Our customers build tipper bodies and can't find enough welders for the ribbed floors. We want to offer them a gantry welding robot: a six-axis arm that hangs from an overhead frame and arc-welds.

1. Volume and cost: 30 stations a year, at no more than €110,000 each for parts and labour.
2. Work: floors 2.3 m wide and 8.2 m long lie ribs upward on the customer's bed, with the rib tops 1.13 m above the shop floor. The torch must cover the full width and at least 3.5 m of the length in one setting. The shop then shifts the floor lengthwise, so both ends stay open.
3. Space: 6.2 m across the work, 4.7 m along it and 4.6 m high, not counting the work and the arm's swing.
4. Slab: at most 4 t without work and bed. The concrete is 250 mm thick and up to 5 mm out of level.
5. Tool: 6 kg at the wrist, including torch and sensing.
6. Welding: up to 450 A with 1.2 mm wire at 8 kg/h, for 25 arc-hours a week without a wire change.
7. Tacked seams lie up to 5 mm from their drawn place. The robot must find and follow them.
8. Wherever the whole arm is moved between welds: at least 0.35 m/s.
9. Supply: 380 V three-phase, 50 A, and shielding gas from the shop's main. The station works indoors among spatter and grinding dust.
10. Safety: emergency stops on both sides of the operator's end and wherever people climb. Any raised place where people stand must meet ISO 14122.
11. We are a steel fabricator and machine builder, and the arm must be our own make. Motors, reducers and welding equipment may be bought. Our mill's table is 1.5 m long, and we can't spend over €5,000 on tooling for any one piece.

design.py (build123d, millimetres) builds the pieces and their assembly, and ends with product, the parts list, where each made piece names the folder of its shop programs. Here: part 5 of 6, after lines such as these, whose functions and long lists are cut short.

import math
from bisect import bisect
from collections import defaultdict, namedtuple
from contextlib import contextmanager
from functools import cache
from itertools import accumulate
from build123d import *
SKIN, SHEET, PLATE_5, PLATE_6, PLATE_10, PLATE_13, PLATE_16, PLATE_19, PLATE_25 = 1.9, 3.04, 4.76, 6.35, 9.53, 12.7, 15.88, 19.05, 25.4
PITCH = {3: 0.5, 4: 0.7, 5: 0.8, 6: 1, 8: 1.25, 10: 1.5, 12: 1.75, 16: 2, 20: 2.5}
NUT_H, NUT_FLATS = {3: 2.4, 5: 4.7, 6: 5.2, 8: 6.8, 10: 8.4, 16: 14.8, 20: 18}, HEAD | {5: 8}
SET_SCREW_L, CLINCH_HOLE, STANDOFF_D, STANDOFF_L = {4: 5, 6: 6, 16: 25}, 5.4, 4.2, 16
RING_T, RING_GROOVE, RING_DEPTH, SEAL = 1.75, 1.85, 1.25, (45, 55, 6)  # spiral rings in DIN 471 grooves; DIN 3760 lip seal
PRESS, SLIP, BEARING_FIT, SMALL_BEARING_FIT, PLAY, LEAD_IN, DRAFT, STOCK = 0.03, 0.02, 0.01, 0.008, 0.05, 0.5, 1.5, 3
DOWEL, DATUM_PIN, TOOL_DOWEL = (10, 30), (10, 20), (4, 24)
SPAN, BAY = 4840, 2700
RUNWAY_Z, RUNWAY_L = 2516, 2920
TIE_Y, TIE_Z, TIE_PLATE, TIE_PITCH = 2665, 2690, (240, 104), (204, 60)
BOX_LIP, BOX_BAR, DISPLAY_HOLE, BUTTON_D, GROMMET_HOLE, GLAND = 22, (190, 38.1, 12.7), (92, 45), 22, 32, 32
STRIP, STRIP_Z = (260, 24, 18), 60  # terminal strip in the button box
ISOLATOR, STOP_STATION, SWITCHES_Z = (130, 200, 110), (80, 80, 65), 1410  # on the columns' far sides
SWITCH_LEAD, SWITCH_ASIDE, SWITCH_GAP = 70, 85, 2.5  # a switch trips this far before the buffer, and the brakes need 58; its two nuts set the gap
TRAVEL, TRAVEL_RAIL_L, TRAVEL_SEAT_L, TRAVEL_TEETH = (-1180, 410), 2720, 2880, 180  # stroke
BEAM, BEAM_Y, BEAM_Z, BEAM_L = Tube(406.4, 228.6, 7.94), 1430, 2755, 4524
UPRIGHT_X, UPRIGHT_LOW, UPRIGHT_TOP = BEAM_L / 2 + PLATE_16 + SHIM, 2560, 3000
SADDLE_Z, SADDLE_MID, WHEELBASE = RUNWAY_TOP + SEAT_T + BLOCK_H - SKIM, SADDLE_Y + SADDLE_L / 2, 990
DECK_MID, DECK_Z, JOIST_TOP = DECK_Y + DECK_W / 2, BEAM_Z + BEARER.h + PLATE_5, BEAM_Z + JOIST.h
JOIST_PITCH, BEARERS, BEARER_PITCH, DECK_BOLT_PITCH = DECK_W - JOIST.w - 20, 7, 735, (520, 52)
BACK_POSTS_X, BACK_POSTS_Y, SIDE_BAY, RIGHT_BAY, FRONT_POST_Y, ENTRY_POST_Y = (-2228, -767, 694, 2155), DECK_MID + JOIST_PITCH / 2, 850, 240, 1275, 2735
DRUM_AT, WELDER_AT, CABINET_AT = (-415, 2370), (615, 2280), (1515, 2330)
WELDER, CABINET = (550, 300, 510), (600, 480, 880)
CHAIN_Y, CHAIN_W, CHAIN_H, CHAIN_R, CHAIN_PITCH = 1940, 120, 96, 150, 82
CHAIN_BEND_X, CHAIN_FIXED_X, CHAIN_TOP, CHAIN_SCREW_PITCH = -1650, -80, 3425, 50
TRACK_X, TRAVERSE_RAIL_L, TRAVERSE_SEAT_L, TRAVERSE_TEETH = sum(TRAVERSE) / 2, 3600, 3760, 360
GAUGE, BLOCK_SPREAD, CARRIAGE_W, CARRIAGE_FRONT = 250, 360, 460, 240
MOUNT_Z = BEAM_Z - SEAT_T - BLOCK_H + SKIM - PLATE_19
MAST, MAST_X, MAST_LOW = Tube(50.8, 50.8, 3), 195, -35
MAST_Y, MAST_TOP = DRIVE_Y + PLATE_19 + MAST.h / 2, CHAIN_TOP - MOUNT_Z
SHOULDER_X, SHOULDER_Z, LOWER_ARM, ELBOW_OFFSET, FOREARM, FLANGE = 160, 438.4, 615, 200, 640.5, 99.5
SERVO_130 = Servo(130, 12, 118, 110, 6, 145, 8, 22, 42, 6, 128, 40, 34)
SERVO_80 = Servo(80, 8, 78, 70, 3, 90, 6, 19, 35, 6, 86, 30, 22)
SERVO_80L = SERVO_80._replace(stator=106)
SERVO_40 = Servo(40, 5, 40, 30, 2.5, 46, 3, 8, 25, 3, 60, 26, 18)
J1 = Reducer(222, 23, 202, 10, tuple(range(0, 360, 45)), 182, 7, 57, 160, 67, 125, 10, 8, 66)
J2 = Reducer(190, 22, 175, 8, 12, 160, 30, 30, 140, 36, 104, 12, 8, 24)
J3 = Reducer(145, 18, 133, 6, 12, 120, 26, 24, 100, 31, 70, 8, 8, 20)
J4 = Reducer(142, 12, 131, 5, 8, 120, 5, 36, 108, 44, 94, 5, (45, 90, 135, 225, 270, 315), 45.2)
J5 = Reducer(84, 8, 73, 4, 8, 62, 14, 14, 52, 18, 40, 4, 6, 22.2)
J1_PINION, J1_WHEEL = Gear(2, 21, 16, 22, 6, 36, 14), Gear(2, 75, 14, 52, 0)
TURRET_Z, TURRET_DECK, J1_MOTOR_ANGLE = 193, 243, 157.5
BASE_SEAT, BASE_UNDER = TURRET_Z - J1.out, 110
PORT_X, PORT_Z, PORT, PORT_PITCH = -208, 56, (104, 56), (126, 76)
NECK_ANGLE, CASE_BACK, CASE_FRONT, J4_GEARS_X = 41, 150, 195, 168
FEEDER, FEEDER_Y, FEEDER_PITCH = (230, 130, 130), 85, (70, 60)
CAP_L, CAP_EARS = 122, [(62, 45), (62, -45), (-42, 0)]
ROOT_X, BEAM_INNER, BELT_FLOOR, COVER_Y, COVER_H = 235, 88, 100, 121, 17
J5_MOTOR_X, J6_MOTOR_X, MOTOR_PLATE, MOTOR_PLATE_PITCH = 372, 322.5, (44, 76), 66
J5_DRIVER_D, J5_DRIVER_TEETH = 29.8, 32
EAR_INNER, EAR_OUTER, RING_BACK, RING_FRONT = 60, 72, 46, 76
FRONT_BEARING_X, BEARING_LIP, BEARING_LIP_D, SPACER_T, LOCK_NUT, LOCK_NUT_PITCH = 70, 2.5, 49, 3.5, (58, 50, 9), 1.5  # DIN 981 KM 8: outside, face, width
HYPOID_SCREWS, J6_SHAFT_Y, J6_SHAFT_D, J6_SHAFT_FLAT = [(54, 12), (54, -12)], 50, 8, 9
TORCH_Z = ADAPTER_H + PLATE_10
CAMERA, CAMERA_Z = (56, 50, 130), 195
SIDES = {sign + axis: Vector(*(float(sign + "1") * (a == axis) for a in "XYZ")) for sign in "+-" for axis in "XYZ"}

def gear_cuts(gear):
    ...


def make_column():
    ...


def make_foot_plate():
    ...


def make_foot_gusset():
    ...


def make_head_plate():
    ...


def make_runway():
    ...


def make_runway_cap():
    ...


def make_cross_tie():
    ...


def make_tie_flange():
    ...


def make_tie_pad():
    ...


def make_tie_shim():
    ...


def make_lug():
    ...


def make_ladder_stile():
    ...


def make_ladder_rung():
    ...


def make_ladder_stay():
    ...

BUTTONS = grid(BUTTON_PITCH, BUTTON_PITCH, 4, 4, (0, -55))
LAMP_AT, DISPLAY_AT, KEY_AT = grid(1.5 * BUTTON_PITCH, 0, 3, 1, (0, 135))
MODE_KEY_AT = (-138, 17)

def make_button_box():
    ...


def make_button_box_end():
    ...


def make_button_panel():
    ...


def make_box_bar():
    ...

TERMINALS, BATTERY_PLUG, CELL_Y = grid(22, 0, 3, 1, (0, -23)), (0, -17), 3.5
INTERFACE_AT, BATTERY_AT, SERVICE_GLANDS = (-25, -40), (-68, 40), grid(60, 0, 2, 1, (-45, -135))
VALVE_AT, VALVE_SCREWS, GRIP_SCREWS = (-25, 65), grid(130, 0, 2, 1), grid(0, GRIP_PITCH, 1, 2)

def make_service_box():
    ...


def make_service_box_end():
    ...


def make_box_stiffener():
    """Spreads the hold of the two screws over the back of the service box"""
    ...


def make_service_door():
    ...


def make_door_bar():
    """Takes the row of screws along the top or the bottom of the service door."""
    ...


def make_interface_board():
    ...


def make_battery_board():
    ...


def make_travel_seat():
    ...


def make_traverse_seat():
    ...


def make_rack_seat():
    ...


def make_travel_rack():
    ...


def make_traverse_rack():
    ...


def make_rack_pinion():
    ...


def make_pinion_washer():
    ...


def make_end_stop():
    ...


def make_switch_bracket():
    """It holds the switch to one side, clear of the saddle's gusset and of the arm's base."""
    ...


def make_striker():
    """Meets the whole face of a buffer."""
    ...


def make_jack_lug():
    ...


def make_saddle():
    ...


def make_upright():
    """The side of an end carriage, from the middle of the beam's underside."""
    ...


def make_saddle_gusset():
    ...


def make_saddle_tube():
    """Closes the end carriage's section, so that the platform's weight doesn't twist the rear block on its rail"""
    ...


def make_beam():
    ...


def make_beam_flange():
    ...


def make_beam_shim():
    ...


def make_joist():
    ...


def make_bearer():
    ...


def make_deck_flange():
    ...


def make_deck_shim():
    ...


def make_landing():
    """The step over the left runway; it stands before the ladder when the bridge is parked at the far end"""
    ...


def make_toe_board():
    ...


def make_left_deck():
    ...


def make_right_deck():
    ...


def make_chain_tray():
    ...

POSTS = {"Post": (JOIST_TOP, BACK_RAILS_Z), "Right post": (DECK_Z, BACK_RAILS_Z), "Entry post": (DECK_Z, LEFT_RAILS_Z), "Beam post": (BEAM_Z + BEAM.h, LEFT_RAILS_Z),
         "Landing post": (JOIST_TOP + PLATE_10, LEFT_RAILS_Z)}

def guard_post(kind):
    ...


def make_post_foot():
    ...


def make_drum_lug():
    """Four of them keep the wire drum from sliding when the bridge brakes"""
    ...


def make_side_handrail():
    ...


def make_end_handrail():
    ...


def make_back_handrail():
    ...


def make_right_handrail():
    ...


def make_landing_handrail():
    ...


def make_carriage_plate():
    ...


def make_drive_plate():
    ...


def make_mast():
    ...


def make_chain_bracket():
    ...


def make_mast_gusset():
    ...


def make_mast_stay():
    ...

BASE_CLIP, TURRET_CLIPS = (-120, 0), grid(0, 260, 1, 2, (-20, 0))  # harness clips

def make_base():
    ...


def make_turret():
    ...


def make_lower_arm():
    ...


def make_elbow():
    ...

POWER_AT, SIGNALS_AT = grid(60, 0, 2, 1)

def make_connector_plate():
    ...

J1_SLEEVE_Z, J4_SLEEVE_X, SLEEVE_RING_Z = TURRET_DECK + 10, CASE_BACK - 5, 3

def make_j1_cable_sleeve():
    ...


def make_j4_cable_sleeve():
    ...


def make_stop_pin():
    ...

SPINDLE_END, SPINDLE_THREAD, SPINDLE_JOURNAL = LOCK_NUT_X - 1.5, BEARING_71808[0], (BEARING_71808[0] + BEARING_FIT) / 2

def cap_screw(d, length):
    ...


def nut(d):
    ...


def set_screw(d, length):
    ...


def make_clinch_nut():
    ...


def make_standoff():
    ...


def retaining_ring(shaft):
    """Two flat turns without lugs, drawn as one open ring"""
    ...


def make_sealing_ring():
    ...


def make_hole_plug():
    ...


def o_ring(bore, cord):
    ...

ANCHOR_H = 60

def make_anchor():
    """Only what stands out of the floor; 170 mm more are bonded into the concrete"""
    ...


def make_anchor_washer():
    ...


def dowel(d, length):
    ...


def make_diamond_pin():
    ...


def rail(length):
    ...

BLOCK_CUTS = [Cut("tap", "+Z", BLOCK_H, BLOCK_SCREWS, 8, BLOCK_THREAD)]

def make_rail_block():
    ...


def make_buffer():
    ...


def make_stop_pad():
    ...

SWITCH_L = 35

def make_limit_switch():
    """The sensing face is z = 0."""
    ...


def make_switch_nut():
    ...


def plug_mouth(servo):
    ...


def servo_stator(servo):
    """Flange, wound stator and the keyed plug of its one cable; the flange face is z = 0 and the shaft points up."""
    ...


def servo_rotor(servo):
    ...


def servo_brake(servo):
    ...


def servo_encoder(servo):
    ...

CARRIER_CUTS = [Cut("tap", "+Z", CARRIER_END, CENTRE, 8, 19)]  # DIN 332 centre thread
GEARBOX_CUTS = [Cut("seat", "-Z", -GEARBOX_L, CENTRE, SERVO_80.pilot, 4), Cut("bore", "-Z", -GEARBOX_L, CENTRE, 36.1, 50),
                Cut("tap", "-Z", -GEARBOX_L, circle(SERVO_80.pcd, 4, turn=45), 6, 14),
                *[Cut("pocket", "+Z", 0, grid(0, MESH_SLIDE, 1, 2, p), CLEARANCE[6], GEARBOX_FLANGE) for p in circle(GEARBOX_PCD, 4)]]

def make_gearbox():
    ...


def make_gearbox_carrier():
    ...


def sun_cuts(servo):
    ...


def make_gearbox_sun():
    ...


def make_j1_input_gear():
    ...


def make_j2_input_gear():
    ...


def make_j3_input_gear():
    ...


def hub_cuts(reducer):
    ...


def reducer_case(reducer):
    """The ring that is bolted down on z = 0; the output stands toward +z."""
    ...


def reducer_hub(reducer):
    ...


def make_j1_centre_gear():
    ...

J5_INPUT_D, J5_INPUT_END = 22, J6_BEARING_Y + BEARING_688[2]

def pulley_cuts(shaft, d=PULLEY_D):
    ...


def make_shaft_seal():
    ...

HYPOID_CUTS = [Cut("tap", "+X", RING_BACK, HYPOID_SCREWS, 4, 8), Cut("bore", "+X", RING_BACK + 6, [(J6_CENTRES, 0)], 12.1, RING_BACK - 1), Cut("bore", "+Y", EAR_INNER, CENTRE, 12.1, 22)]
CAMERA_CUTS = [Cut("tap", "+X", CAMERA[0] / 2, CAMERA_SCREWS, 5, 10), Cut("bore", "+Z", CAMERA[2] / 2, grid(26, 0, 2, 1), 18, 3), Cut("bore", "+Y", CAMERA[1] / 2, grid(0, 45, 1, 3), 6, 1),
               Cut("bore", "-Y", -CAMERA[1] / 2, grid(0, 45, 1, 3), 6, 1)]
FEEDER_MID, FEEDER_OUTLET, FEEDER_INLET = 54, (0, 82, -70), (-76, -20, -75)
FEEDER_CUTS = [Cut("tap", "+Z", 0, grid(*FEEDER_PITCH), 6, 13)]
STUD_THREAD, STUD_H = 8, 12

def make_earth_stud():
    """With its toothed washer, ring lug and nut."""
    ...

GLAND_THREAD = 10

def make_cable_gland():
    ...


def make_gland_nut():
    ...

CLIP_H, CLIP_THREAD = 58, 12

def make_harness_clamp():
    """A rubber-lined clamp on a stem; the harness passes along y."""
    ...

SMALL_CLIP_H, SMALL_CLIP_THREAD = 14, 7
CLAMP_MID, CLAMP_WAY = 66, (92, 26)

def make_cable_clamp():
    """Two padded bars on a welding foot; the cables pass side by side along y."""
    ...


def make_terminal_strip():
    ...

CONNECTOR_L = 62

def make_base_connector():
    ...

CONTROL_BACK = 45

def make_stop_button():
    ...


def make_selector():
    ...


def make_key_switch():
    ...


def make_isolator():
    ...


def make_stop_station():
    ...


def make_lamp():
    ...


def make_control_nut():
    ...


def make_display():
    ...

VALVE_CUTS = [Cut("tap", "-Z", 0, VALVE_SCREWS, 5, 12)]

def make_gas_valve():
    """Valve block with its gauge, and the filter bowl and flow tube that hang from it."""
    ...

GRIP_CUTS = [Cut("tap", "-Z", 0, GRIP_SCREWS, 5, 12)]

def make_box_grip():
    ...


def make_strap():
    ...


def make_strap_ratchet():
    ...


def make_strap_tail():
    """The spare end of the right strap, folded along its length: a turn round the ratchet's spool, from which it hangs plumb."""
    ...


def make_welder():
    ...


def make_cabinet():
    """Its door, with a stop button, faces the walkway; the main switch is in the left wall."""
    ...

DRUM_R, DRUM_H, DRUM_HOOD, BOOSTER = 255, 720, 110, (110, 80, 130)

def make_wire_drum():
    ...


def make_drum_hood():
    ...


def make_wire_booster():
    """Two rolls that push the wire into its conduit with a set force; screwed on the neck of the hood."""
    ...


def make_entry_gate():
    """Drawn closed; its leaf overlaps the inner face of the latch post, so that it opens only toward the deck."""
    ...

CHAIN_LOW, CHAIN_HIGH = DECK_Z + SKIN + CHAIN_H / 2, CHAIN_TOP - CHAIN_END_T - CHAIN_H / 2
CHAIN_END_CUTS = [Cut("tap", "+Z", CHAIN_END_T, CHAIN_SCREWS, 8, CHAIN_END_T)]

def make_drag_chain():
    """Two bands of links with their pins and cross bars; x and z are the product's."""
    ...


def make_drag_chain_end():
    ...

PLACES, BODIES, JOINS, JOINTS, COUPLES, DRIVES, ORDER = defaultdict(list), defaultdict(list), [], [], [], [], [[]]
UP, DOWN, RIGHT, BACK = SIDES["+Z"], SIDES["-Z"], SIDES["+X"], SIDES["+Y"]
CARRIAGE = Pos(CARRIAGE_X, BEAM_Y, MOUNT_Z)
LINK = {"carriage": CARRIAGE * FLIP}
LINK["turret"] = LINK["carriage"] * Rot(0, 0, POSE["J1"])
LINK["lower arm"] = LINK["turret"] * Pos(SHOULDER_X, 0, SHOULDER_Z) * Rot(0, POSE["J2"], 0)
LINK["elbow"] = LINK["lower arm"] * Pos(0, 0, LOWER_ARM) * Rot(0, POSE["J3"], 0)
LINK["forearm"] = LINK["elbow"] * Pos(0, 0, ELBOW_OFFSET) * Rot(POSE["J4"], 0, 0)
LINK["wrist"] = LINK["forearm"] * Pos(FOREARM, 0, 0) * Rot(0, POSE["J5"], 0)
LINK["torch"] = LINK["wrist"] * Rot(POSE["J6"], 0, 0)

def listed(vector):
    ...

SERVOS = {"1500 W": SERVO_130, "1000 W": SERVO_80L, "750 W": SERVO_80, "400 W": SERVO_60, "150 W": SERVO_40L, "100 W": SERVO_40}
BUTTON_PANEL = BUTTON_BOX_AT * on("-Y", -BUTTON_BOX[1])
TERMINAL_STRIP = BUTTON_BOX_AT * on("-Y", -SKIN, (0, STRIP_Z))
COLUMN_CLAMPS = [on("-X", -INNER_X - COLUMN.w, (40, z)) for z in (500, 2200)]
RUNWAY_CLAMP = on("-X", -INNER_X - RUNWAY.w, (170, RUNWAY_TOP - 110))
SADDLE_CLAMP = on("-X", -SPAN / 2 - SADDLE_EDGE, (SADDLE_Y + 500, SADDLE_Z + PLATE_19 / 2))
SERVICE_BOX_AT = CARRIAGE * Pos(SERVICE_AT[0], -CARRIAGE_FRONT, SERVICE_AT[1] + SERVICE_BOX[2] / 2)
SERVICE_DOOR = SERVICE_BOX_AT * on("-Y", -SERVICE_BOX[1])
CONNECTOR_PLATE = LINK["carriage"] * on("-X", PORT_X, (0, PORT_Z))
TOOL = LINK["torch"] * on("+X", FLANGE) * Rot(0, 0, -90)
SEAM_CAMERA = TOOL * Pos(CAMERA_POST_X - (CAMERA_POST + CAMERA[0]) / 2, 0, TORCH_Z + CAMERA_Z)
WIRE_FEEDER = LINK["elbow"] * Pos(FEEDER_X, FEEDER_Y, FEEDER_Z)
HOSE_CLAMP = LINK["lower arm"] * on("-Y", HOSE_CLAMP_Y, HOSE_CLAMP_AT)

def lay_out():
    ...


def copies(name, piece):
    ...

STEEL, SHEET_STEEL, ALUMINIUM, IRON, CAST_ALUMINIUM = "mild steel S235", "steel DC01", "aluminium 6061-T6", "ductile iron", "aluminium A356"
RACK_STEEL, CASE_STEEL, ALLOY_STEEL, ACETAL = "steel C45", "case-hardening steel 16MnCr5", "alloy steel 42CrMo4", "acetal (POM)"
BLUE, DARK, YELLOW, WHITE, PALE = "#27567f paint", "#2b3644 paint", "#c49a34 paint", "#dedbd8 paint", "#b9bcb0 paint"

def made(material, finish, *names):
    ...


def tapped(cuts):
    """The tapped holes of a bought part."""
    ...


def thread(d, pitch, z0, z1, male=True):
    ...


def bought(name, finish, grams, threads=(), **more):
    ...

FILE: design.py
def piece_list():
    pieces = {
        **made(STEEL, BLUE, "Column", "Foot plate", "Foot gusset", "Head plate", "Runway", "Runway cap", "Cross tie", "Tie flange", "Tie pad", "Lug", "Box bar", "Travel seat",
               "Saddle", "Upright", "Saddle gusset", "Saddle tube", "Drive plate", "Mast", "Chain bracket", "Mast gusset", "End stop", "Striker", "Jack lug", "Landing", "Toe board"),
        **made(STEEL, WHITE, "Box stiffener", "Door bar"),
        **made(STEEL, YELLOW, "Beam", "Beam flange", "Traverse seat", "Rack seat", "Ladder stile", "Ladder rung", "Ladder stay", *POSTS, "Post foot", "Side handrail",
               "End handrail", "Back handrail", "Right handrail", "Landing handrail", "Mast stay"),
        **made(STEEL, DARK, "Joist", "Bearer", "Deck flange", "Deck shim", "Left deck", "Right deck", "Drum lug", "Carriage plate"),
        **made(STEEL, "zinc steel", "Tie shim", "Beam shim", "Switch bracket", "Pinion washer", "Connector plate", "Motor plate"),
        **made(STEEL, "#85855f paint", "Feeder bracket"),
        **made(SHEET_STEEL, DARK, "Chain tray"),
        **made(SHEET_STEEL, PALE, "Button box", "Button box end", "Button panel"),
        **made(SHEET_STEEL, WHITE, "Service box", "Service box end", "Service door", "Shoulder cover", "Elbow cover"),
        **made(IRON, WHITE, "Base", "Turret", "Lower arm"),
        **made(CAST_ALUMINIUM, WHITE, "Elbow", "Forearm", "Wrist"),
        **made(ALUMINIUM, WHITE, "Belt cover", "Torch adapter"),
        **made(ALUMINIUM, "aluminium", "Bearing cap"),
        **made(ALUMINIUM, "#38343a paint", "Camera arm", "Camera post"),
        **made("ABS", "#dedbd8 plastic", "Motor cap"),
        **made(RACK_STEEL, "steel", "Travel rack", "Traverse rack"),
        **made(CASE_STEEL, "steel", "Rack pinion", "J4 pinion", "J4 wheel", "J6 pinion", "J6 wheel"),
        **made(ALLOY_STEEL, "steel", "J6 shaft", "Spindle", "Stop pin", "J1 cable sleeve"),
        **made(ACETAL, "black plastic", "J4 cable sleeve"),
        **made("FR4", "green", "Interface board", "Battery board")}
    for power, torque, amps, grams in (("1500 W", 4.77, 8.2, 6800), ("1000 W", 3.18, 5.7, 3900), ("750 W", 2.39, 4.1, 3200), ("400 W", 1.27, 2.5, 1600),
                                       ("150 W", 0.48, 1.4, 750), ("100 W", 0.32, 1.1, 650)):
        name = f"AC servo motor 220 V {power} {amps} A, {torque} N m, with 24 V brake and absolute encoder"
        for part, finish, share in (("Stator", "#c9c6c2 paint", 0.6), ("Rotor", "steel", 0.2), ("Brake", "#8d8a88 paint", 0.15), ("Encoder", "#dedbd8 plastic", 0.05)):
            pieces[f"{part} {power}"] = bought(name, finish, round(grams * share))
    for joint, size, name, grams, third in (("J1", J1, "hollow cycloidal reducer size 50C, 32.54:1, with main bearings and seal", (5600, 6700, 2300), "centre gear"),
                                            ("J2", J2, "cycloidal reducer size 60, 120:1, with main bearings and seal", (3700, 5200, 350), "input gear"),
                                            ("J3", J3, "cycloidal reducer size 25, 105:1, with main bearings and seal", (1900, 2500, 250), "input gear"),
                                            ("J4", J4, "hollow strain wave reducer size 32, 50:1, with crossed roller bearing and seals", (1200, 1650, 350), "wave generator"),
                                            ("J5", J5, "hollow strain wave reducer size 17, 80:1, with crossed roller bearing and seals", (380, 380, 90), "wave generator")):
        pieces[joint + " reducer case"] = bought(name, "#8d8a88 paint", grams[0])
        pieces[joint + " reducer output"] = bought(name, "steel", grams[1], tapped(hub_cuts(size)))
        pieces[f"{joint} {third}"] = bought(name, "steel", grams[2], tapped({"J2": sun_cuts(SERVO_130), "J3": sun_cuts(SERVO_80)}.get(joint, ())))
    guide, gearbox, hypoid = "linear guide size 30, profile rail with ball blocks", "planetary gearbox size 90, 20:1, with slotted flange", "right-angle hypoid gearbox size 32, 12:1"
    torch, chain = "robot MIG torch 500 A with insulating shock sensor and 36 degree neck", "drag chain 96 x 120, bend radius 150, with end brackets"
    station = "emergency stop button in its enclosure, two break contacts, 24 V 3 A"
    strap, control_thread = "ratchet strap 50 mm with bolt-on end plates", thread(BUTTON_D, 1.5, 0, -14)
    pieces |= {name: {"bought": "ISO4762 " + name.split()[1]} for name in PLACES if name.startswith("Screw")}
    pieces |= {f"Set screw M{d}x{length}": {"bought": f"ISO4026 M{d}x{length}"} for d, length in SET_SCREW_L.items()}
    pieces |= {name: {"bought": name.replace("x", " x ") + " NBR", "finish": "black rubber", "material": "rubber NBR"} for name in PLACES if name.startswith("O-ring")}
    pieces |= {f"Retaining ring {d}": bought(f"spiral circlip {d} x {RING_T} for a DIN 471 groove", "blackened steel", 7) for d in (40, 45)}
    pieces |= {f"Nut M{d}": {"bought": f"ISO4032 M{d}"} for d in NUT_H}
    for size, name, grams in (("688", "BEARING 688", 2), ("71808", "sealed angular contact ball bearing 71808, 25 degrees, 40 x 52 x 7", 16)):
        pieces |= {f"Bearing {size} {part} ring": bought(name, "steel", grams) for part in ("inner", "outer")}
    return pieces | {
        "Anchor": {"bought": f"ROD M20x{ANCHOR_H}", "hosted": True},  # a bonded anchor M20 x 230 in the concrete floor
        "Anchor washer": bought("washer ISO 7093 M20", "zinc steel", 77),
        "Dowel": {"bought": "ISO2338 {}x{}".format(*DOWEL)},
        "Diamond pin": bought("diamond locating pin {} x {}, hardened, with collar and press-fit shank".format(*DOWEL), "steel", 16),
        "Datum pin": {"bought": "ISO2338 {}x{}".format(*DATUM_PIN)},
        "Tool dowel": bought("diamond dowel pin {} x {}, hardened and ground, shank m6 as ISO 8734".format(*TOOL_DOWEL), "steel", 2),
        "Travel rail": bought(guide, "steel", 12100),
        "Traverse rail": bought(guide, "steel", 17500),
        "Rail block": bought(guide, "steel", 880, tapped(BLOCK_CUTS)),
        "Buffer": bought("rubber crane buffer 50 x 40, 90 J, with M10 stud", "black rubber", 170, thread(10, PITCH[10], 0, -25)),
        "Limit switch": bought("inductive limit switch M12 x 35, 4 mm range, 24 V, normally closed", "chrome", 25, thread(12, 1, 0, SWITCH_L)),
        "Switch nut": bought("lock nut M12 x 1", "chrome", 4, thread(12, 1, 0, 4, male=False)),
        "Stop pad": bought("polyurethane bush 20 x 28 x 40", "#b88a2a plastic", 14, material="TPU"),
        "Clinch nut": {"bought": "CLINCH M4"},
        "Standoff": {"bought": f"STANDOFF M3x{STANDOFF_L}"},
        "E clip": {"bought": "DIN6799 6"},
        "Sealing ring": bought("copper washer DIN 7603 A 6 x 10", "copper", 0.5),
        "Hole plug": bought("rubber plug for a 6.6 mm hole", "#dedbd8 plastic", 0.3, material="rubber EPDM"),
        "Cover seal": bought("self-adhesive EPDM foam strip 3 x 3", "black rubber", 2, material="foam"),
        "Cable bush": bought("flanged nylon bush 28 x 32 x 50", "black plastic", 8, material="PA6"),
        "Cable gland": bought("cable gland M32 x 1.5 with a multi-hole insert", "grey plastic", 28, thread(GLAND, 1.5, 0, -GLAND_THREAD)),
        "Gland nut": bought("gland lock nut M32 x 1.5", "grey plastic", 4, thread(GLAND, 1.5, 0, 7, male=False)),
        "Harness clamp": bought("rubber-lined cable clamp 32 mm on an M8 stem", "zinc steel", 75, thread(8, PITCH[8], 0, -CLIP_THREAD)),
        "Cable clip": bought("rubber-lined cable clamp 6 mm on an M4 stem", "zinc steel", 7, thread(4, PITCH[4], 0, -SMALL_CLIP_THREAD)),
        "Cable clamp": bought("padded cable clamp for 92 x 26, with a bare steel welding foot", "blackened steel", 220, material=STEEL),
        "Terminal strip": bought("terminal strip in two decks, 96 poles, 24 V 6 A", "grey plastic", 140),
        "Gearbox": bought(gearbox, "aluminium", 2400, tapped(GEARBOX_CUTS)),
        "Gearbox carrier": bought(gearbox, "steel", 1200, tapped(CARRIER_CUTS)),
        "Gearbox sun": bought(gearbox, "steel", 250, tapped(sun_cuts(SERVO_80L))),
        "J1 input gear": bought("input spur gear, module 2, 21 teeth, hardened and ground", "steel", 190, tapped(gear_cuts(J1_PINION))),
        "Hypoid gearbox": bought(hypoid, "#c9c6c2 paint", 170, tapped(HYPOID_CUTS)),
        "Hypoid input": bought(hypoid, "steel", 15),
        "Hypoid output": bought(hypoid, "steel", 50),
        "J5 motor pulley": bought("timing pulley HTD 3M, 32 teeth, bore 8 with keyway", "aluminium", 20, tapped(pulley_cuts(SERVO_40.shaft, J5_DRIVER_D))),
        "J6 motor pulley": bought("timing pulley HTD 3M, 36 teeth, with hub, bore 8 with keyway", "aluminium", 30, tapped(pulley_cuts(SERVO_40.shaft))),
        "J5 pulley": bought("timing pulley HTD 3M, 36 teeth, stepped bore 22 with keyway", "aluminium", 16, tapped(pulley_cuts(J5_INPUT_D))),
        "J6 pulley": bought("timing pulley HTD 3M, 36 teeth, with hub, D bore 8", "aluminium", 26, tapped(pulley_cuts(J6_SHAFT_D - 2))),
        "J5 belt": bought("timing belt HTD 639-3M-9", "black rubber", 15, material="rubber"),
        "J6 belt": bought("timing belt HTD 744-3M-9", "black rubber", 17, material="rubber"),
        "Shaft seal": bought("radial shaft seal 45 x 55 x 6 NBR", "black rubber", 12, material="rubber NBR"),
        "Shim ring": bought("ground shim ring 40 x 44.5 x 3.5", "steel", 8),
        "Lock nut": bought("bearing lock nut DIN 981 KM 8, M40 x 1.5", "steel", 85, thread(SPINDLE_THREAD, LOCK_NUT_PITCH, 0, LOCK_NUT[2], male=False)),
        "Spindle key": bought("parallel key DIN 6885 A 4 x 4 x 10", "steel", 1),
        "Shock sensor": bought(torch, "black plastic", 1100),
        "Torch neck": bought(torch, "black plastic", 280),
        "Contact tip": bought(torch, "copper", 30),
        "Gas nozzle": bought(torch, "#4a2c24 paint", 90),
        "Seam camera": bought("laser seam tracking camera 24 V 8 W, IP65", "#e6d8d0 paint", 520, tapped(CAMERA_CUTS)),
        "Wire feeder": bought("robot wire feeder 24 V 80 W, four rolls, with speed encoder", "black plastic", 4800, tapped(FEEDER_CUTS)),
        "Earth stud": bought("earth stud M5 with ring lug and toothed lock washer", "brass", 6, thread(5, PITCH[5], 0, -STUD_THREAD)),
        "Grommet": bought("rubber grommet for a 32 mm hole", "black rubber", 5, material="rubber"),
        "Base connector": bought("keyed circular connector size 24, 19 poles, 23 A, socket with its plug", "black plastic", 160),
        "Signal connector": bought("keyed circular connector size 24, 61 poles, 7.5 A, socket with its plug", "black plastic", 160),
        "Isolator": bought("enclosed main switch 380 V 63 A, three poles, for a padlock", "grey plastic", 1300),
        "Stop station": bought(station, "yellow plastic", 260),
        "Station button": bought(station, "red plastic", 55),
        "Key switch": bought("key switch 22 mm, teach or automatic, 24 V 3 A", "chrome", 60, control_thread),
        "Box grip": bought("bridge handle, 230 mm between its M5 threads", "black plastic", 110, tapped(GRIP_CUTS)),
        "Stop button": bought("emergency stop button 22 mm, two break contacts, 24 V 3 A", "red plastic", 55, control_thread),
        "Selector": bought("selector switch 22 mm, 24 V 3 A", "black plastic", 40, control_thread),
        "Lamp": bought("pilot lamp 22 mm, 24 V 0.5 W", "#20c878 plastic", 22, control_thread),
        "Control nut": bought("ring nut M22 x 1.5", "black plastic", 2, thread(BUTTON_D, 1.5, 0, 6, male=False)),
        "Display": bought("panel meter 96 x 48, 24 V 3 W", "#5a1418 plastic", 180),
        "Gas valve": bought("shielding gas unit: solenoid valve 24 V 5 W, filter and flow tube", "#8f6238 paint", 1500, tapped(VALVE_CUTS)),
        "Strap": bought(strap, "#a8843c plastic", 600),
        "Strap ratchet": bought(strap, "#7d7448 paint", 1100),
        "Strap tail": bought(strap, "#4a4028 plastic", 35),
        "Drag chain": bought(chain, "black plastic", 9000),
        "Drag chain end": bought(chain, "blackened steel", 540, tapped(CHAIN_END_CUTS)),
        "Welder": bought("inverter MIG welder 380 V, 500 A, with robot interface, enable input and wire feed controller", "#454c55 paint", 52000),
        "Cabinet": bought("robot controller cabinet 380 V 6 kVA: main switch, circuit breakers, nine servo drives, 24 V 10 A supply, safety controller, two 63 A stop contactors, welder interface", "#c8cacb paint", 95000),
        "Entry gate": bought("self-closing gate 610 mm wide, with spring hinges to weld on", YELLOW, 6000, material=STEEL),
        "Wire drum": bought("drum of 1.2 mm welding wire, 250 kg", "#9a8484 paint", 250000),
        "Drum hood": bought("pay-off hood for a wire drum", "#cfd2d4 plastic", 1400, thread(40, 1.5, DRUM_HOOD, DRUM_HOOD - 14)),
        "Wire booster": bought("wire assist feeder 24 V 40 W, with set torque", "black plastic", 2200, thread(40, 1.5, -12, 0, male=False)),
        "Work bed": bought("work support", "#6b6254 paint", 1500000, prop=True),  # the masses of bed and work are estimates
        "Workpiece": bought("tacked floor of a tipper body", "#4d4442 paint", 3000000, prop=True)}


# ---------------------------------------------------------------- cables and hoses
# Across the drag chain and toward the inside of its bend, which is more than eight times the thickest line
LANE = dict(weld=(-37, 0), wire=(-22, 6), feeder=(-22, -6), gas=(-12, 5), control=(-12, -5), power=(3, 0), signals=(20, 0), motor=(33, 4), earth=(33, -5))
BUNDLE = dict(weld=(-7, 0), wire=(7.5, 6), feeder=(7.5, -6), gas=(0, 11.5), camera=(0, -12))  # in the clamp on the lower arm
LOOP_SAG = 630  # below the runway's clamp, so that the loop reaches the far end of the travel


def via(body, frame, *points):
    """Points of a cable's way on one body: x, y, z and the heading there."""
    heading = lambda way: SIDES[way] if isinstance(way, str) else Vector(way).normalized()
    return [[body, listed((frame * Pos(*at)).position), listed((frame * Pos(heading(way))).position - frame.position)] for *at, way in points]


def backward(run):
    return [[body, at, [-c for c in way]] for body, at, way in run[::-1]]


def cable(d, *runs, finish="black rubber"):
    return {"d": d, "finish": finish, "through": sum(runs, [])}


def into_servo(power, number, body):
    x, y, z = plug_mouth(SERVOS[power])
    return via(body, PLACES[f"Stator {power}"][number - 1], (x, y, z - 12, "+Z"), (x, y, z, "+Z"))


def into_switch(number, body):
    return via(body, PLACES["Limit switch"][number - 1], (0, 0, SWITCH_L + 10, "-Z"), (0, 0, SWITCH_L, "-Z"))


def out_of_gland(number, body, x, y):
    return via(body, PLACES["Cable gland"][number - 1], (x, y, -GLAND_THREAD - 5, "+Z"), (x, y, 35, "+Z"))


def from_cabinet(lane, z):
    """Out of the cabinet's left wall and along the deck in front of the welder."""
    wall = CABINET_AT[0] - CABINET[0] / 2
    return via("bridge", Pos(0, lane, DECK_Z + z), (wall, 2200, 0, "-X"), (wall - 300, 2030, -20, (-4, -1, 0)))


def through_chain(name, low=20):
    """Through the drag chain, and down the mast through its clamp."""
    lane, inward = LANE[name]
    x, y, bend = MAST_X + MAST.w / 2 + CLAMP_MID - lane, MAST_Y + inward, CHAIN_R - inward
    return [*via("bridge", Pos(CHAIN_BEND_X, CHAIN_Y + lane, CHAIN_LOW + CHAIN_R), (CHAIN_FIXED_X + 140 - CHAIN_BEND_X, 0, -bend, "-X"), (0, 0, -bend, "-X"), (-bend, 0, 0, "+Z"),
                 (-39, 0, bend - 5, (4, 0, 1)), (367, 0, bend + 104, (9, 0, 2))),
            *via("carriage", CARRIAGE, (0, CHAIN_Y - BEAM_Y + lane, CHAIN_HIGH - MOUNT_Z - inward, "+X"), (x - 50, y + 100, MAST_TOP - 220, (1, -2, -3)), (x, y, 300, "-Z"), (x, y, low, "-Z"))]


def to_carriage(name):
    return from_cabinet(LANE[name][0], 70 + LANE[name][1]) + through_chain(name)


def up_column(lane, clamp):
    return via("frame", COLUMN_CLAMPS[clamp], (0, 0, lane, "-Y"))


def hanging_loop(lane):
    """Down through the clamp on the left runway and up through that on the end carriage, never less than 330 mm apart; then along the deck, off the walkway."""
    return [*via("frame", RUNWAY_CLAMP, (-250, 50, 70 + lane, "-Y"), (-125, -135, 25 + lane, "+X"), (0, -12, lane, "+Y"), (0, 12, lane, "+Y"), (200, 410, lane, (1, 1, 0)), (720, LOOP_SAG, lane, "+X")),
            *via("bridge", SADDLE_CLAMP, (-230, 530, lane, (3, -4, 0)), (0, 12, lane, "-Y"), (0, -12, lane, "-Y"), (160, -160, lane, "+X")),
            *via("bridge", Pos(0, 2000 + lane, DECK_Z), (-UPRIGHT_X - 80, 0, 135, "+X"), (-1900, 0, 11, "+X"), (100, 0, 11, "+X"))]


def earth_stud(body):
    return next(place for k, place in enumerate(PLACES["Earth stud"], 1) if f"Earth stud-{k}" in BODIES[body])


def earth_wire(d, way, body):
    return cable(d, way, via(body, earth_stud(body), (0, 0, STUD_H, "-Z")), finish="green and yellow plastic")


def supply_lines():
    """Mains by way of the isolator, earth and gas from the floor, and the welding current's way back from the work."""
    from_floor = lambda lane: via("frame", Pos(-SPAN / 2 - 270 - lane / 2), (0, 40, 0, "+Z")) + up_column(lane, 0)
    isolator, deck = PLACES["Isolator"][0], Pos(0, 0, DECK_Z)
    onward = lambda lane: up_column(lane, 1) + hanging_loop(lane)
    past_isolator = lambda lane: via("frame", isolator, (90, 0, lane, "-Y")) + onward(lane)
    cabinet_x, welder_x = CABINET_AT[0] - CABINET[0] / 2, WELDER_AT[0] + WELDER[0] / 2
    return [cable(20, from_floor(34), via("frame", isolator, (20, ISOLATOR[1] / 2 - 1, 40, "-Y"))),
            cable(20, via("frame", isolator, (20, 1 - ISOLATOR[1] / 2, 40, "-Y")), onward(34), via("bridge", deck, (900, 2034, 11, "+X"), (cabinet_x, 2115, 35, "+X"))),
            earth_wire(7, via("frame", Pos(-SPAN / 2 - 280), (0, -60, 0, "+Z"), (20, -68, 75, (2, -1, 2))), "frame"),
            earth_wire(7, via("bridge", deck, (cabinet_x + CABINET[0], 2530, 70, "+X"), (BACK_POSTS_X[-1] - 60, 2510, 75, "+X")), "bridge"),
            cable(18, via("bridge", deck, (cabinet_x, 2320, 200, "-X"), (welder_x, 2290, 140, "-X"))),
            cable(18, via("frame", Pos(), (-1480, 500, 60, "-X"), (-1800, 500, 9, "-X"), (-2650, 420, 9, "-X"), (-2820, 200, 9, "-Y"), (-2680, 40, 130, (1, 0, 2))), up_column(72, 0),
                  past_isolator(72), via("bridge", deck, (welder_x - WELDER[0], 2180, 70, "+X"))),
            cable(8, from_floor(90), past_isolator(90), via("bridge", deck, (300, 2020, 90, "-Y")), through_chain("gas"), round_base(20), backward(from_valve(-1)))]


def round_base(lane):
    """From the foot of the mast, behind the arm's base, to the back of the service box."""
    return via("carriage", CARRIAGE * Pos(0, 0, -lane / 2), (160, 320, -125, "-X"), (-220, 260, -135, (-3, -1, 0)), (-330, 0, -155, "-Y"))


def from_valve(side):
    return via("carriage", SERVICE_DOOR * Pos(*VALVE_AT), (11 * side, 0, SKIN, "-Z"), (11 * side, -45, -32, "-Y"), (10 + 5 * side, -155, -32, "-Y")) + out_of_gland(4, "carriage", 5 * side, 0)


def from_board(plug, x, y):
    return via("carriage", PLACES["Interface board"][0], (*TERMINALS[plug], 6, "+Z")) + down_and_out(x, y)


def down_and_out(x, y):
    return via("carriage", SERVICE_BOX_AT, (SERVICE_GLANDS[0][0] + 10 + x, -62 - y, -100, "-Z")) + out_of_gland(3, "carriage", x, y)


def into_connector(at, aside=0):
    return via("carriage", CONNECTOR_PLATE * Pos(*at, SHEET + CONNECTOR_L), (0, aside, 10, "-Z"), (0, aside, 0, "-Z"))


def control_cables():
    column_x, deck = -SPAN / 2, Pos(0, 0, DECK_Z)
    from_strip = lambda x, y: via("frame", TERMINAL_STRIP, (x, y, STRIP[2], "+Z"), (x, y, STRIP[2] + 8, "+Z"))
    out_of_box = lambda x, y: out_of_gland(1, "frame", x, y) + via("frame", Pos(column_x - 150 - 2 * x, y - 150), (0, 0, 1930, (-1, 1, 3)))

    def round_frame(number, s, far):
        """From the button box along the outside of the runways and the back of the cross tie to one corner."""
        lane = 3.5 * number - 12
        way = from_strip(12 * number - 6, 0) + out_of_box(5, lane) + via("frame", COLUMN_CLAMPS[1], (lane, 0, 104, "-Y"), (lane, -330, 104, "-Y"))
        if s > 0 or far:
            way += via("frame", Pos(column_x - 122, 0, RUNWAY_Z + 150 + lane), (0, 260, 0, "+Y"), (0, BAY - 200, 0, "+Y"))
        if s > 0:
            way += via("frame", Pos(0, BAY + 135, TIE_Z + lane), (column_x - 122, -45, -24, "+Y"), (column_x - 60, 0, -24, "+X"), (92 - column_x, 0, 0, "+X"), (122 - column_x, -35, 0, "-Y"))
        if s > 0 and not far:
            way += via("frame", Pos(122 - column_x, 0, TIE_Z + lane), (0, 260, 0, "-Y"))
        return way

    cabinet_x, cabinet_y = CABINET_AT[0] - CABINET[0] / 2, CABINET_AT[1] - CABINET[1] / 2
    runs = [cable(10, from_strip(-5, 0), out_of_box(-5, 0), up_column(54, 1), hanging_loop(54), via("bridge", deck, (900, 2054, 11, "+X"), (cabinet_x, 2140, 35, "+X")), finish="grey plastic"),
            cable(10, via("bridge", deck, (cabinet_x, 2400, 300, "-X"), (WELDER_AT[0] + WELDER[0] / 2, 2370, 240, "-X")), finish="grey plastic"),  # the welder's interface and enable
            cable(14, from_strip(-30, 0), out_of_gland(2, "frame", 0, 0), via("frame", Pos(column_x - 125, -135), (0, 0, 800, "-Z"), (-155, 0, 0, "-Z")))]  # into the floor beside the foot plate, and on to the guard round the cell
    for k, (x, y) in enumerate(sorted([*BUTTONS, LAMP_AT, DISPLAY_AT, KEY_AT, MODE_KEY_AT])):
        for dz, colour in ((-4, "blue"), (4, "brown")):
            contact = via("frame", BUTTON_PANEL, *[(x, y + dz, SKIN - CONTROL_BACK - z, "+Z") for z in (10, 0)])
            runs.append(cable(1.8, from_strip(12 * k - 114, dz), contact, finish=colour + " plastic"))
    for number, (s, far) in enumerate([(-1, 1), (-1, 0), (1, 0), (1, 1)], 1):
        beside = via("frame", Pos(PLACES["Limit switch"][number - 1].position), (57 * s, 0, 0, "+Z"), (57 * s, 0, SWITCH_L + 10, "+Z"))
        runs.append(cable(3.5, round_frame(number, s, far), beside, into_switch(number, "frame")))
    to_stations = (round_frame(5, -1, 1) + via("frame", Pos(column_x - 122, BAY + 145), (0, 0, RUNWAY_Z, "-Z")), round_frame(6, 1, 0) + via("frame", Pos(122 - column_x, 145), (0, 0, RUNWAY_Z, "-Z")))
    for way, station in zip(to_stations, PLACES["Stop station"]):
        runs.append(cable(3.5, way, via("frame", station, (0, -850, -8, "+Y"), (0, -200, -8, "+Y"), (0, 1 - STOP_STATION[1] / 2, 20, "+Y"))))
    for number, s in ((5, 1), (6, -1)):
        x, joist = s * (BEAM_L / 2 - 14), DECK_MID - JOIST_PITCH / 2
        runs.append(cable(3.5, via("bridge", Pos(0, 0, JOIST_TOP), (CABINET_AT[0] + s * 200, cabinet_y, -60, "-Y"), (CABINET_AT[0] + s * 260, joist + 60, 12, "-Y"), (CABINET_AT[0] + s * 380, joist, 3, RIGHT * s),
                                   (x - 50 * s, joist, 3, RIGHT * s), (x, 1765, 3, "-Y"), (x, 1720, -60, "-Z"), (x, 1600, -170, "-Y"), (x, 1330, -170, "-Y"),
                                   (TRACK_X + s * TRAVERSE_SEAT_L / 2, BEAM_Y - GAUGE / 2 - SWITCH_ASIDE, -295, RIGHT * -s)), into_switch(number, "bridge")))
    return runs + [cable(8, to_carriage("control"), round_base(0), backward(from_board(0, -5, -3)), finish="grey plastic"),
                   cable(4, via("carriage", PLACES["Interface board"][0], (*TERMINALS[2], 6, "+Z")), via("carriage", SERVICE_BOX_AT, (5, -55, -20, "+Z")), via("carriage", SERVICE_DOOR, (*VALVE_AT, -20, "+Z"), (*VALVE_AT, SKIN, "+Z"))),
                   cable(3, via("carriage", PLACES["Battery board"][0], (*BATTERY_PLUG, 7, "+Z")), down_and_out(0, 7), via("carriage", CARRIAGE, (-345, -110, -120, (0, 3, 2))), into_connector(SIGNALS_AT, -9))]


def drive_cables():
    top = SADDLE_Z + 350
    to_base = lambda lane: via("carriage", CARRIAGE, (160, 305 + lane, -90, "-X"), (-260, 230 + lane, -70, (-3, -1, 0)), (-380 - lane, 120 - 2 * lane, -60, "-Y"))
    return [cable(9, from_cabinet(52, 70), via("bridge", Pos(0, 2017, DECK_Z), (500, 0, 6, "-X"), (-1900, 0, 6, "-X"), (-UPRIGHT_X - 20, 0, 190, (-1, 0, 1))),
                  via("bridge", Pos(), (-2420, SADDLE_MID + 110, top, (-1, -3, 0))), into_servo("1000 W", 1, "bridge")),
            cable(9, via("bridge", Pos(), (CABINET_AT[0] + CABINET[0] / 2, 2180, DECK_Z + 180, "+X"), (2390, SADDLE_MID + 10, top, (1, -1, 0))), into_servo("1000 W", 2, "bridge")),
            cable(9, to_carriage("motor"), via("carriage", CARRIAGE, (200, 420, -90, (-1, 3, 0)), (130, 560, -60, "-X")), into_servo("1000 W", 3, "carriage")),
            cable(18, to_carriage("power"), to_base(0), into_connector(POWER_AT)),
            cable(14, to_carriage("signals"), to_base(20), into_connector(SIGNALS_AT)),
            earth_wire(5, to_carriage("earth") + via("carriage", CARRIAGE, (160, 320, -60, "-X"), (-240, 275, -55, (-3, -1, 0)), (-300, 50, -20, "-Y"), (-265, 0, -PORT_Z, "+X")), "carriage")]


def welding_cables():
    def to_feeder(name):
        """In a free bow to the clamp on the lower arm, and round the elbow to the feeder. The slack that J1 and J2 draw out lies behind the arm"""
        (a, b), (x, y, z) = BUNDLE[name], FEEDER_INLET
        return [*via("carriage", CARRIAGE * Pos(a, b), (60, 540, -200, (-1, 2, -3)), (30, 630, -510, (1, -3, -4)), (180, 190, -560, (-1, -4, -4))),
                *via("lower arm", HOSE_CLAMP * Pos(a, 0, b), (0, -12, CLIP_H, "+Y"), (0, 12, CLIP_H, "+Y")),
                *via("lower arm", LINK["lower arm"] * Pos(a, -b), (-90, -215, 540, (-2, 0, 3))), *via("elbow", WIRE_FEEDER, (x - 160 - b, y - 140, z + a, "+Y"), (x - 10, y + b, z + a, "+X"), (x, y + b, z + a, "+X"))]

    from_welder = lambda x: via("bridge", Pos(*WELDER_AT, DECK_Z), (x, -WELDER[1] / 2, 110, "-Y"))
    booster, (x, y, z) = PLACES["Wire booster"][0], FEEDER_OUTLET
    clipped = lambda number, body: via(body, PLACES["Cable clip"][number - 1], (0, 0, SMALL_CLIP_H, "+Y"))
    return [cable(18, from_welder(-130), through_chain("weld", 200), to_feeder("weld")),
            cable(10, from_welder(-190), through_chain("feeder", 200), to_feeder("feeder")),
            cable(10, via("bridge", booster, (0, 0, BOOSTER[2], "+Z"), (370, -150, BOOSTER[2] + 370, (5, -2, 0)), (740, -300, BOOSTER[2], "-Z"), (740, -310, -480, "-Z")),
                  through_chain("wire", 200), to_feeder("wire")),  # the wire's conduit
            cable(6, via("bridge", Pos(*WELDER_AT, DECK_Z), (-WELDER[0] / 2, 90, 200, "-X")), via("bridge", booster, (DRUM_R + 20, 0, -300, "+Z"), (DRUM_R + 20, 0, -90, "+Z"), (BOOSTER[0] / 2, 0, 40, "-X"))),
            cable(6, from_board(1, 5, -3), backward(round_base(40)[1:]), to_feeder("camera")),
            cable(8, from_valve(1), backward(round_base(60)[1:]), to_feeder("gas")),
            cable(24, via("elbow", WIRE_FEEDER, (x, y, z, "+X"), (x + 320, y + 190, z + 200, (6, -1, 2))), via("wrist", LINK["wrist"], (-150, 50, 0, (3, -4, 0)), (RING_BACK, 0, 0, "+X")),
                  via("torch", TOOL, (0, 0, TORCH_Z + 30, "+Z"))),  # the arch leans out by the length that J4 and J5 wind up
            cable(6, via("elbow", WIRE_FEEDER, (FEEDER_MID - FEEDER[0] / 2, 45, -40, "-X")), via("elbow", LINK["elbow"], (10, 185, -75, (1, 1, 2)), (220, 190, 100, (2, -2, 1))),
                  via("forearm", LINK["forearm"], (250, 20, -100, (1, -3, 0)), (280, -85, -40, (1, 0, 2))), clipped(1, "forearm"),
                  via("forearm", LINK["forearm"], (520, -200, -80, "+X")), via("wrist", LINK["wrist"], (20, -85, 0, (4, 1, -1))),  # slack for J5 and J6
                  via("torch", TOOL, (45, -65, 25, (1, 0, 1))), backward(clipped(2, "torch")), via("torch", TOOL, (72, 42, TORCH_Z, "+Z")),
                  via("torch", SEAM_CAMERA, (0, 0, -CAMERA[2] / 2 - 30, "+Z"), (0, 0, -CAMERA[2] / 2 - 18, "+Z")))]

def arm_harness():
    turret, lower, elbow, forearm = (LINK[name] for name in ("turret", "lower arm", "elbow", "forearm"))

    def up_j1(a, b):
        return [*via("carriage", CONNECTOR_PLATE, (POWER_AT[0] + b, a, SHEET - 14, "-Z")),
                *via("carriage", LINK["carriage"], (BASE_CLIP[0], 0.85 * b, BASE_UNDER + STOCK - CLIP_H - 0.85 * a, "+X"), (a, b, BASE_UNDER, "+Z")), *via("turret", turret, (a, b, J1_SLEEVE_Z, "+Z"))]

    def over_deck(side, a, b):
        x, y = TURRET_CLIPS[side > 0]
        return via("turret", turret * Pos(a, 0, TURRET_DECK + CLIP_H + b), (x / 5, y / 2, 0, (-1, 6 * side, 0)), (x, y, 0, (0, side, 0)))

    def to_shoulder(a, b):
        return [*up_j1(a, b - 7), *over_deck(-1, a, b), *via("turret", turret * Pos(a, 0, b), (70, -220, 368, (4, 0, 3))), *via("lower arm", lower * Pos(a, b, -b), (0, -142, 0, "+Y"), (0, -124, 0, "+Y"))]

    def to_elbow(a, b):
        return [*to_shoulder(a, b),
                *via("lower arm", lower * Pos(a, b, -b), (0, -92, 34, "+Z"), (0, -101, 200, (0, -1, 10)), (0, -123, 450, (0, -1, 14)),
                     (0, -129, LOWER_ARM - 32, "+Z"), (0, -160, LOWER_ARM + 2 * b, "-Y"), (0, -172, LOWER_ARM + 2 * b, "-Y")),
                *via("elbow", elbow * Pos(a, 0, b), (55, -225, 62, (1, 0, 1)), (105, -160, 125, "+Y"), (95, -100, 135, (-2, 4, 1)))]

    def into_cap(a, b, y):
        return [*to_elbow(a, b), *via("elbow", elbow * Pos(0, y, ELBOW_OFFSET + b), (20, -72, -15, (-4, 0, 1)), (-25, -36, 0, "+Y"), (CASE_BACK - CAP_L - 12, 0, 0, "+X"))]

    def through_j4(a, b, y):
        return [*into_cap(a, b, y), *via("elbow", elbow, (J4_SLEEVE_X, y, ELBOW_OFFSET + b, "+X")), *via("forearm", forearm, (ROOT_X + 18, y, b, "+X"))]

    stud = via("carriage", earth_stud("carriage"), (0, 0, -STUD_THREAD, "-Z"), (0, 0, -25, "-Z"))
    earths = [earth_wire(3, stud + up_j1(14, 0)[1:] + over_deck(1, 0, 9) + via("turret", turret, (10, 170, 390, "+Z"), (60, 125, SHOULDER_Z, "+X")), "turret"),
              earth_wire(3, stud + to_shoulder(-9, 0)[1:], "lower arm"),
              earth_wire(3, stud + to_elbow(9, 0)[1:] + via("elbow", elbow, (30, -60, 133, (-2, 1, 0)), (-18, 10, 105, "+Y"), (-18, 62, 72, "-Z")), "elbow"),
              earth_wire(3, stud + through_j4(0, -8, 0)[1:] + via("forearm", forearm, (J6_MOTOR_X, -24, -8, "+X"), (J5_MOTOR_X + 6, -26, -12, "+X"), (J5_MOTOR_X + 28, 5, -16, "+Y"),
                                                                  (J5_MOTOR_X + 28, BELT_FLOOR, -6, "+Y"), (440, COVER_Y + 4, 0, "+X")), "forearm")]
    runs = [cable(9, up_j1(-6, 8), over_deck(1, -6, -3), via("turret", turret, (-42, 190, 365, "+Z"), (-56, 146, 420, "-Y"), (-62, 104, 378, "-Z")), into_servo("1500 W", 1, "turret")),
            cable(9, up_j1(6, 8), over_deck(1, 6, -3), via("turret", turret, (-8, 215, 375, (0, 1, 3)), (50, 230, 433, "+X")), into_servo("1500 W", 2, "turret")),
            cable(7, to_elbow(-4, -4), via("elbow", elbow, (30, -60, 125, (-2, 1, 0)), (-8, 10, 110, "+Y"), (-8, 98, 106, "+Y"), (-4, 128, 76, "-Z")), into_servo("750 W", 1, "elbow")),
            cable(6, into_cap(4, -4, 20), into_servo("400 W", 1, "elbow")),
            cable(5, through_j4(-4, 4, -4), via("forearm", forearm, (J6_MOTOR_X, -24, 0, "+X"), (J5_MOTOR_X + 3, -25, 0, "+X"), (J5_MOTOR_X + 26, -2, 0, "+Y")), into_servo("150 W", 1, "forearm")),
            cable(5, through_j4(4, 4, 4), into_servo("100 W", 1, "forearm"))]
    # Between clamp and plate, the brake and encoder cores of each motor's cable branch off to the signal connector
    branch = via("carriage", CONNECTOR_PLATE, (*SIGNALS_AT, SHEET - 14, "-Z"))
    return earths + runs + [cable(3, branch, run["through"][1:]) for run in runs]


def cables():
    return supply_lines() + drive_cables() + welding_cables() + arm_harness() + control_cables()


if __name__ == "__main__":
    lay_out()
    assembly = Compound(children=[
        *copies("Foot plate", make_foot_plate()),  # Foot plate
        *copies("Column", make_column()),  # Column
        *copies("Foot gusset", make_foot_gusset()),  # Foot gusset
        *copies("Head plate", make_head_plate()),  # Head plate
        *copies("Box bar", make_box_bar()),  # Box bar
        *copies("Cable clamp", make_cable_clamp()),  # Cable clamp
        *copies("Set screw M16x25", set_screw(16, 25)),  # Set screw M16x25
        *copies("Anchor", make_anchor()),  # Anchor
        *copies("Anchor washer", make_anchor_washer()),  # Anchor washer
        *copies("Nut M20", nut(20)),  # Nut M20
        *copies("Isolator", make_isolator()),  # Isolator
        *copies("Stop station", make_stop_station()),  # Stop station
        *copies("Station button", make_stop_button()),  # Station button
        *copies("Lug", make_lug()),  # Lug
        *copies("Earth stud", make_earth_stud()),  # Earth stud
        *copies("Runway", make_runway()),  # Runway
        *copies("Runway cap", make_runway_cap()),  # Runway cap
        *copies("Tie pad", make_tie_pad()),  # Tie pad
        *copies("Travel seat", make_travel_seat()),  # Travel seat
        *copies("Datum pin", dowel(*DATUM_PIN)),  # Datum pin
        *copies("Screw M16x45", cap_screw(16, 45)),  # Screw M16x45
        *copies("Nut M16", nut(16)),  # Nut M16
        *copies("Cross tie", make_cross_tie()),  # Cross tie
        *copies("Tie flange", make_tie_flange()),  # Tie flange
        *copies("Tie shim", make_tie_shim()),  # Tie shim
        *copies("Screw M12x25", cap_screw(12, 25)),  # Screw M12x25
        *copies("Strap", make_strap()),  # Strap
        *copies("Strap ratchet", make_strap_ratchet()),  # Strap ratchet
        *copies("Strap tail", make_strap_tail()),  # Strap tail
        *copies("Screw M10x30", cap_screw(10, 30)),  # Screw M10x30
        *copies("Nut M10", nut(10)),  # Nut M10
        *copies("Ladder stile", make_ladder_stile()),  # Ladder stile
        *copies("Ladder rung", make_ladder_rung()),  # Ladder rung
        *copies("Ladder stay", make_ladder_stay()),  # Ladder stay
        *copies("Screw M10x35", cap_screw(10, 35)),  # Screw M10x35
        *copies("Button box", make_button_box()),  # Button box
        *copies("Clinch nut", make_clinch_nut()),  # Clinch nut
        *copies("Button box end", make_button_box_end()),  # Button box end
        *copies("Cable gland", make_cable_gland()),  # Cable gland
        *copies("Gland nut", make_gland_nut()),  # Gland nut
        *copies("Terminal strip", make_terminal_strip()),  # Terminal strip
        *copies("Screw M3x12", cap_screw(3, 12)),  # Screw M3x12
        *copies("Nut M3", nut(3)),  # Nut M3
        *copies("Screw M8x12", cap_screw(8, 12)),  # Screw M8x12
        *copies("Button panel", make_button_panel()),  # Button panel
        *copies("Stop button", make_stop_button()),  # Stop button
        *copies("Selector", make_selector()),  # Selector
        *copies("Key switch", make_key_switch()),  # Key switch
        *copies("Lamp", make_lamp()),  # Lamp
        *copies("Display", make_display()),  # Display
        *copies("Control nut", make_control_nut()),  # Control nut
        *copies("Travel rack", make_travel_rack()),  # Travel rack
        *copies("Screw M8x40", cap_screw(8, 40)),  # Screw M8x40
        *copies("Travel rail", rail(TRAVEL_RAIL_L)),  # Travel rail
        *copies("Screw M8x25", cap_screw(8, 25)),  # Screw M8x25
        *copies("Rail block", make_rail_block()),  # Rail block
        *copies("End stop", make_end_stop()),  # End stop
        *copies("Buffer", make_buffer()),  # Buffer
        *copies("Switch bracket", make_switch_bracket()),  # Switch bracket
        *copies("Limit switch", make_limit_switch()),  # Limit switch
        *copies("Switch nut", make_switch_nut()),  # Switch nut
        *copies("Screw M10x90", cap_screw(10, 90)),  # Screw M10x90
        *copies("Saddle", make_saddle()),  # Saddle
        *copies("Upright", make_upright()),  # Upright
        *copies("Saddle gusset", make_saddle_gusset()),  # Saddle gusset
        *copies("Saddle tube", make_saddle_tube()),  # Saddle tube
        *copies("Striker", make_striker()),  # Striker
        *copies("Jack lug", make_jack_lug()),  # Jack lug
        *copies("Landing", make_landing()),  # Landing
        *copies("Toe board", make_toe_board()),  # Toe board
        *copies("Landing post", guard_post("Landing post")),  # Landing post
        *copies("Landing handrail", make_landing_handrail()),  # Landing handrail
        *copies("Nut M6", nut(6)),  # Nut M6
        *copies("Gearbox", make_gearbox()),  # Gearbox
        *copies("Gearbox carrier", make_gearbox_carrier()),  # Gearbox carrier
        *copies("Rack pinion", make_rack_pinion()),  # Rack pinion
        *copies("Pinion washer", make_pinion_washer()),  # Pinion washer
        *copies("Screw M8x16", cap_screw(8, 16)),  # Screw M8x16
        *copies("Screw M6x25", cap_screw(6, 25)),  # Screw M6x25
        *copies("Stator 1000 W", servo_stator(SERVOS["1000 W"])),  # Stator 1000 W
        *copies("Rotor 1000 W", servo_rotor(SERVOS["1000 W"])),  # Rotor 1000 W
        *copies("Brake 1000 W", servo_brake(SERVOS["1000 W"])),  # Brake 1000 W
        *copies("Encoder 1000 W", servo_encoder(SERVOS["1000 W"])),  # Encoder 1000 W
        *copies("Gearbox sun", make_gearbox_sun()),  # Gearbox sun
        *copies("Set screw M6x6", set_screw(6, 6)),  # Set screw M6x6
        *copies("Screw M6x20", cap_screw(6, 20)),  # Screw M6x20
        *copies("Beam", make_beam()),  # Beam
        *copies("Beam flange", make_beam_flange()),  # Beam flange
        *copies("Traverse seat", make_traverse_seat()),  # Traverse seat
        *copies("Rack seat", make_rack_seat()),  # Rack seat
        *copies("Post foot", make_post_foot()),  # Post foot
        *copies("Beam post", guard_post("Beam post")),  # Beam post
        *copies("Traverse rack", make_traverse_rack()),  # Traverse rack
        *copies("Traverse rail", rail(TRAVERSE_RAIL_L)),  # Traverse rail
        *copies("Beam shim", make_beam_shim()),  # Beam shim
        *copies("Screw M12x30", cap_screw(12, 30)),  # Screw M12x30
        *copies("Carriage plate", make_carriage_plate()),  # Carriage plate
        *copies("Screw M8x20", cap_screw(8, 20)),  # Screw M8x20
        *copies("Dowel", dowel(*DOWEL)),  # Dowel
        *copies("Diamond pin", make_diamond_pin()),  # Diamond pin
        *copies("Drive plate", make_drive_plate()),  # Drive plate
        *copies("Mast", make_mast()),  # Mast
        *copies("Chain bracket", make_chain_bracket()),  # Chain bracket
        *copies("Mast gusset", make_mast_gusset()),  # Mast gusset
        *copies("Screw M8x35", cap_screw(8, 35)),  # Screw M8x35
        *copies("Mast stay", make_mast_stay()),  # Mast stay
        *copies("Service box", make_service_box()),  # Service box
        *copies("Standoff", make_standoff()),  # Standoff
        *copies("Box stiffener", make_box_stiffener()),  # Box stiffener
        *copies("Service box end", make_service_box_end()),  # Service box end
        *copies("Door bar", make_door_bar()),  # Door bar
        *copies("Box grip", make_box_grip()),  # Box grip
        *copies("Interface board", make_interface_board()),  # Interface board
        *copies("Screw M3x6", cap_screw(3, 6)),  # Screw M3x6
        *copies("Service door", make_service_door()),  # Service door
        *copies("Gas valve", make_gas_valve()),  # Gas valve
        *copies("Screw M5x12", cap_screw(5, 12)),  # Screw M5x12
        *copies("Screw M4x8", cap_screw(4, 8)),  # Screw M4x8
        *copies("Joist", make_joist()),  # Joist
        *copies("Bearer", make_bearer()),  # Bearer
        *copies("Deck flange", make_deck_flange()),  # Deck flange
        *copies("Deck shim", make_deck_shim()),  # Deck shim
        *copies("Left deck", make_left_deck()),  # Left deck
        *copies("Right deck", make_right_deck()),  # Right deck
        *copies("Chain tray", make_chain_tray()),  # Chain tray
        *copies("Drum lug", make_drum_lug()),  # Drum lug
        *copies("Post", guard_post("Post")),  # Post
        *copies("Right post", guard_post("Right post")),  # Right post
        *copies("Entry post", guard_post("Entry post")),  # Entry post
        *copies("Back handrail", make_back_handrail()),  # Back handrail
        *copies("Right handrail", make_right_handrail()),  # Right handrail
        *copies("Entry gate", make_entry_gate()),  # Entry gate
        *copies("Side handrail", make_side_handrail()),  # Side handrail
        *copies("End handrail", make_end_handrail()),  # End handrail
        *copies("Drag chain", make_drag_chain()),  # Drag chain
        *copies("Drag chain end", make_drag_chain_end()),  # Drag chain end
        *copies("Nut M8", nut(8)),  # Nut M8
        *copies("Welder", make_welder()),  # Welder
        *copies("Cabinet", make_cabinet()),  # Cabinet
        *copies("Wire drum", make_wire_drum()),  # Wire drum
        *copies("Drum hood", make_drum_hood()),  # Drum hood
        *copies("Wire booster", make_wire_booster()),  # Wire booster
        *copies("Base", make_base()),  # Base
        *copies("Shaft seal", make_shaft_seal()),  # Shaft seal
        *copies("Harness clamp", make_harness_clamp()),  # Harness clamp
        *copies("Turret", make_turret()),  # Turret
        *copies("J1 cable sleeve", make_j1_cable_sleeve()),  # J1 cable sleeve
        *copies("O-ring 42.5x1.5", o_ring(42.5, 1.5)),  # O-ring 42.5x1.5
        *copies("Retaining ring 45", retaining_ring(45)),  # Retaining ring 45
        *copies("Stop pin", make_stop_pin()),  # Stop pin
        *copies("Stop pad", make_stop_pad()),  # Stop pad
        *copies("Sealing ring", make_sealing_ring()),  # Sealing ring
        *copies("Screw M6x10", cap_screw(6, 10)),  # Screw M6x10
        *copies("J1 reducer case", reducer_case(J1)),  # J1 reducer case
        *copies("J1 reducer output", reducer_hub(J1)),  # J1 reducer output
        *copies("J1 centre gear", make_j1_centre_gear()),  # J1 centre gear
        *copies("O-ring 179x2", o_ring(179, 2)),  # O-ring 179x2
        *copies("Screw M10x40", cap_screw(10, 40)),  # Screw M10x40
        *copies("Connector plate", make_connector_plate()),  # Connector plate
        *copies("Base connector", make_base_connector()),  # Base connector
        *copies("Signal connector", make_base_connector()),  # Signal connector
        *copies("Nut M5", nut(5)),  # Nut M5
        *copies("Battery board", make_battery_board()),  # Battery board
        *copies("Stator 1500 W", servo_stator(SERVOS["1500 W"])),  # Stator 1500 W
        *copies("Rotor 1500 W", servo_rotor(SERVOS["1500 W"])),  # Rotor 1500 W
        *copies("Brake 1500 W", servo_brake(SERVOS["1500 W"])),  # Brake 1500 W
        *copies("Encoder 1500 W", servo_encoder(SERVOS["1500 W"])),  # Encoder 1500 W
        *copies("O-ring 110x1.5", o_ring(110, 1.5)),  # O-ring 110x1.5
        *copies("J1 input gear", make_j1_input_gear()),  # J1 input gear
        *copies("J2 reducer case", reducer_case(J2)),  # J2 reducer case
        *copies("J2 reducer output", reducer_hub(J2)),  # J2 reducer output
        *copies("O-ring 157x2", o_ring(157, 2)),  # O-ring 157x2
        *copies("J2 input gear", make_j2_input_gear()),  # J2 input gear
        *copies("Lower arm", make_lower_arm()),  # Lower arm
        *copies("Hole plug", make_hole_plug()),  # Hole plug
        *copies("Screw M12x35", cap_screw(12, 35)),  # Screw M12x35
        *copies("Elbow", make_elbow()),  # Elbow
        *copies("J4 cable sleeve", make_j4_cable_sleeve()),  # J4 cable sleeve
        *copies("Retaining ring 40", retaining_ring(40)),  # Retaining ring 40
        *copies("J3 reducer case", reducer_case(J3)),  # J3 reducer case
        *copies("J3 reducer output", reducer_hub(J3)),  # J3 reducer output
        *copies("O-ring 117x2", o_ring(117, 2)),  # O-ring 117x2
        *copies("Screw M6x30", cap_screw(6, 30)),  # Screw M6x30
        *copies("Stator 750 W", servo_stator(SERVOS["750 W"])),  # Stator 750 W
        *copies("Rotor 750 W", servo_rotor(SERVOS["750 W"])),  # Rotor 750 W
        *copies("Brake 750 W", servo_brake(SERVOS["750 W"])),  # Brake 750 W
        *copies("Encoder 750 W", servo_encoder(SERVOS["750 W"])),  # Encoder 750 W
        *copies("O-ring 70x1.5", o_ring(70, 1.5)),  # O-ring 70x1.5
        *copies("J3 input gear", make_j3_input_gear()),  # J3 input gear
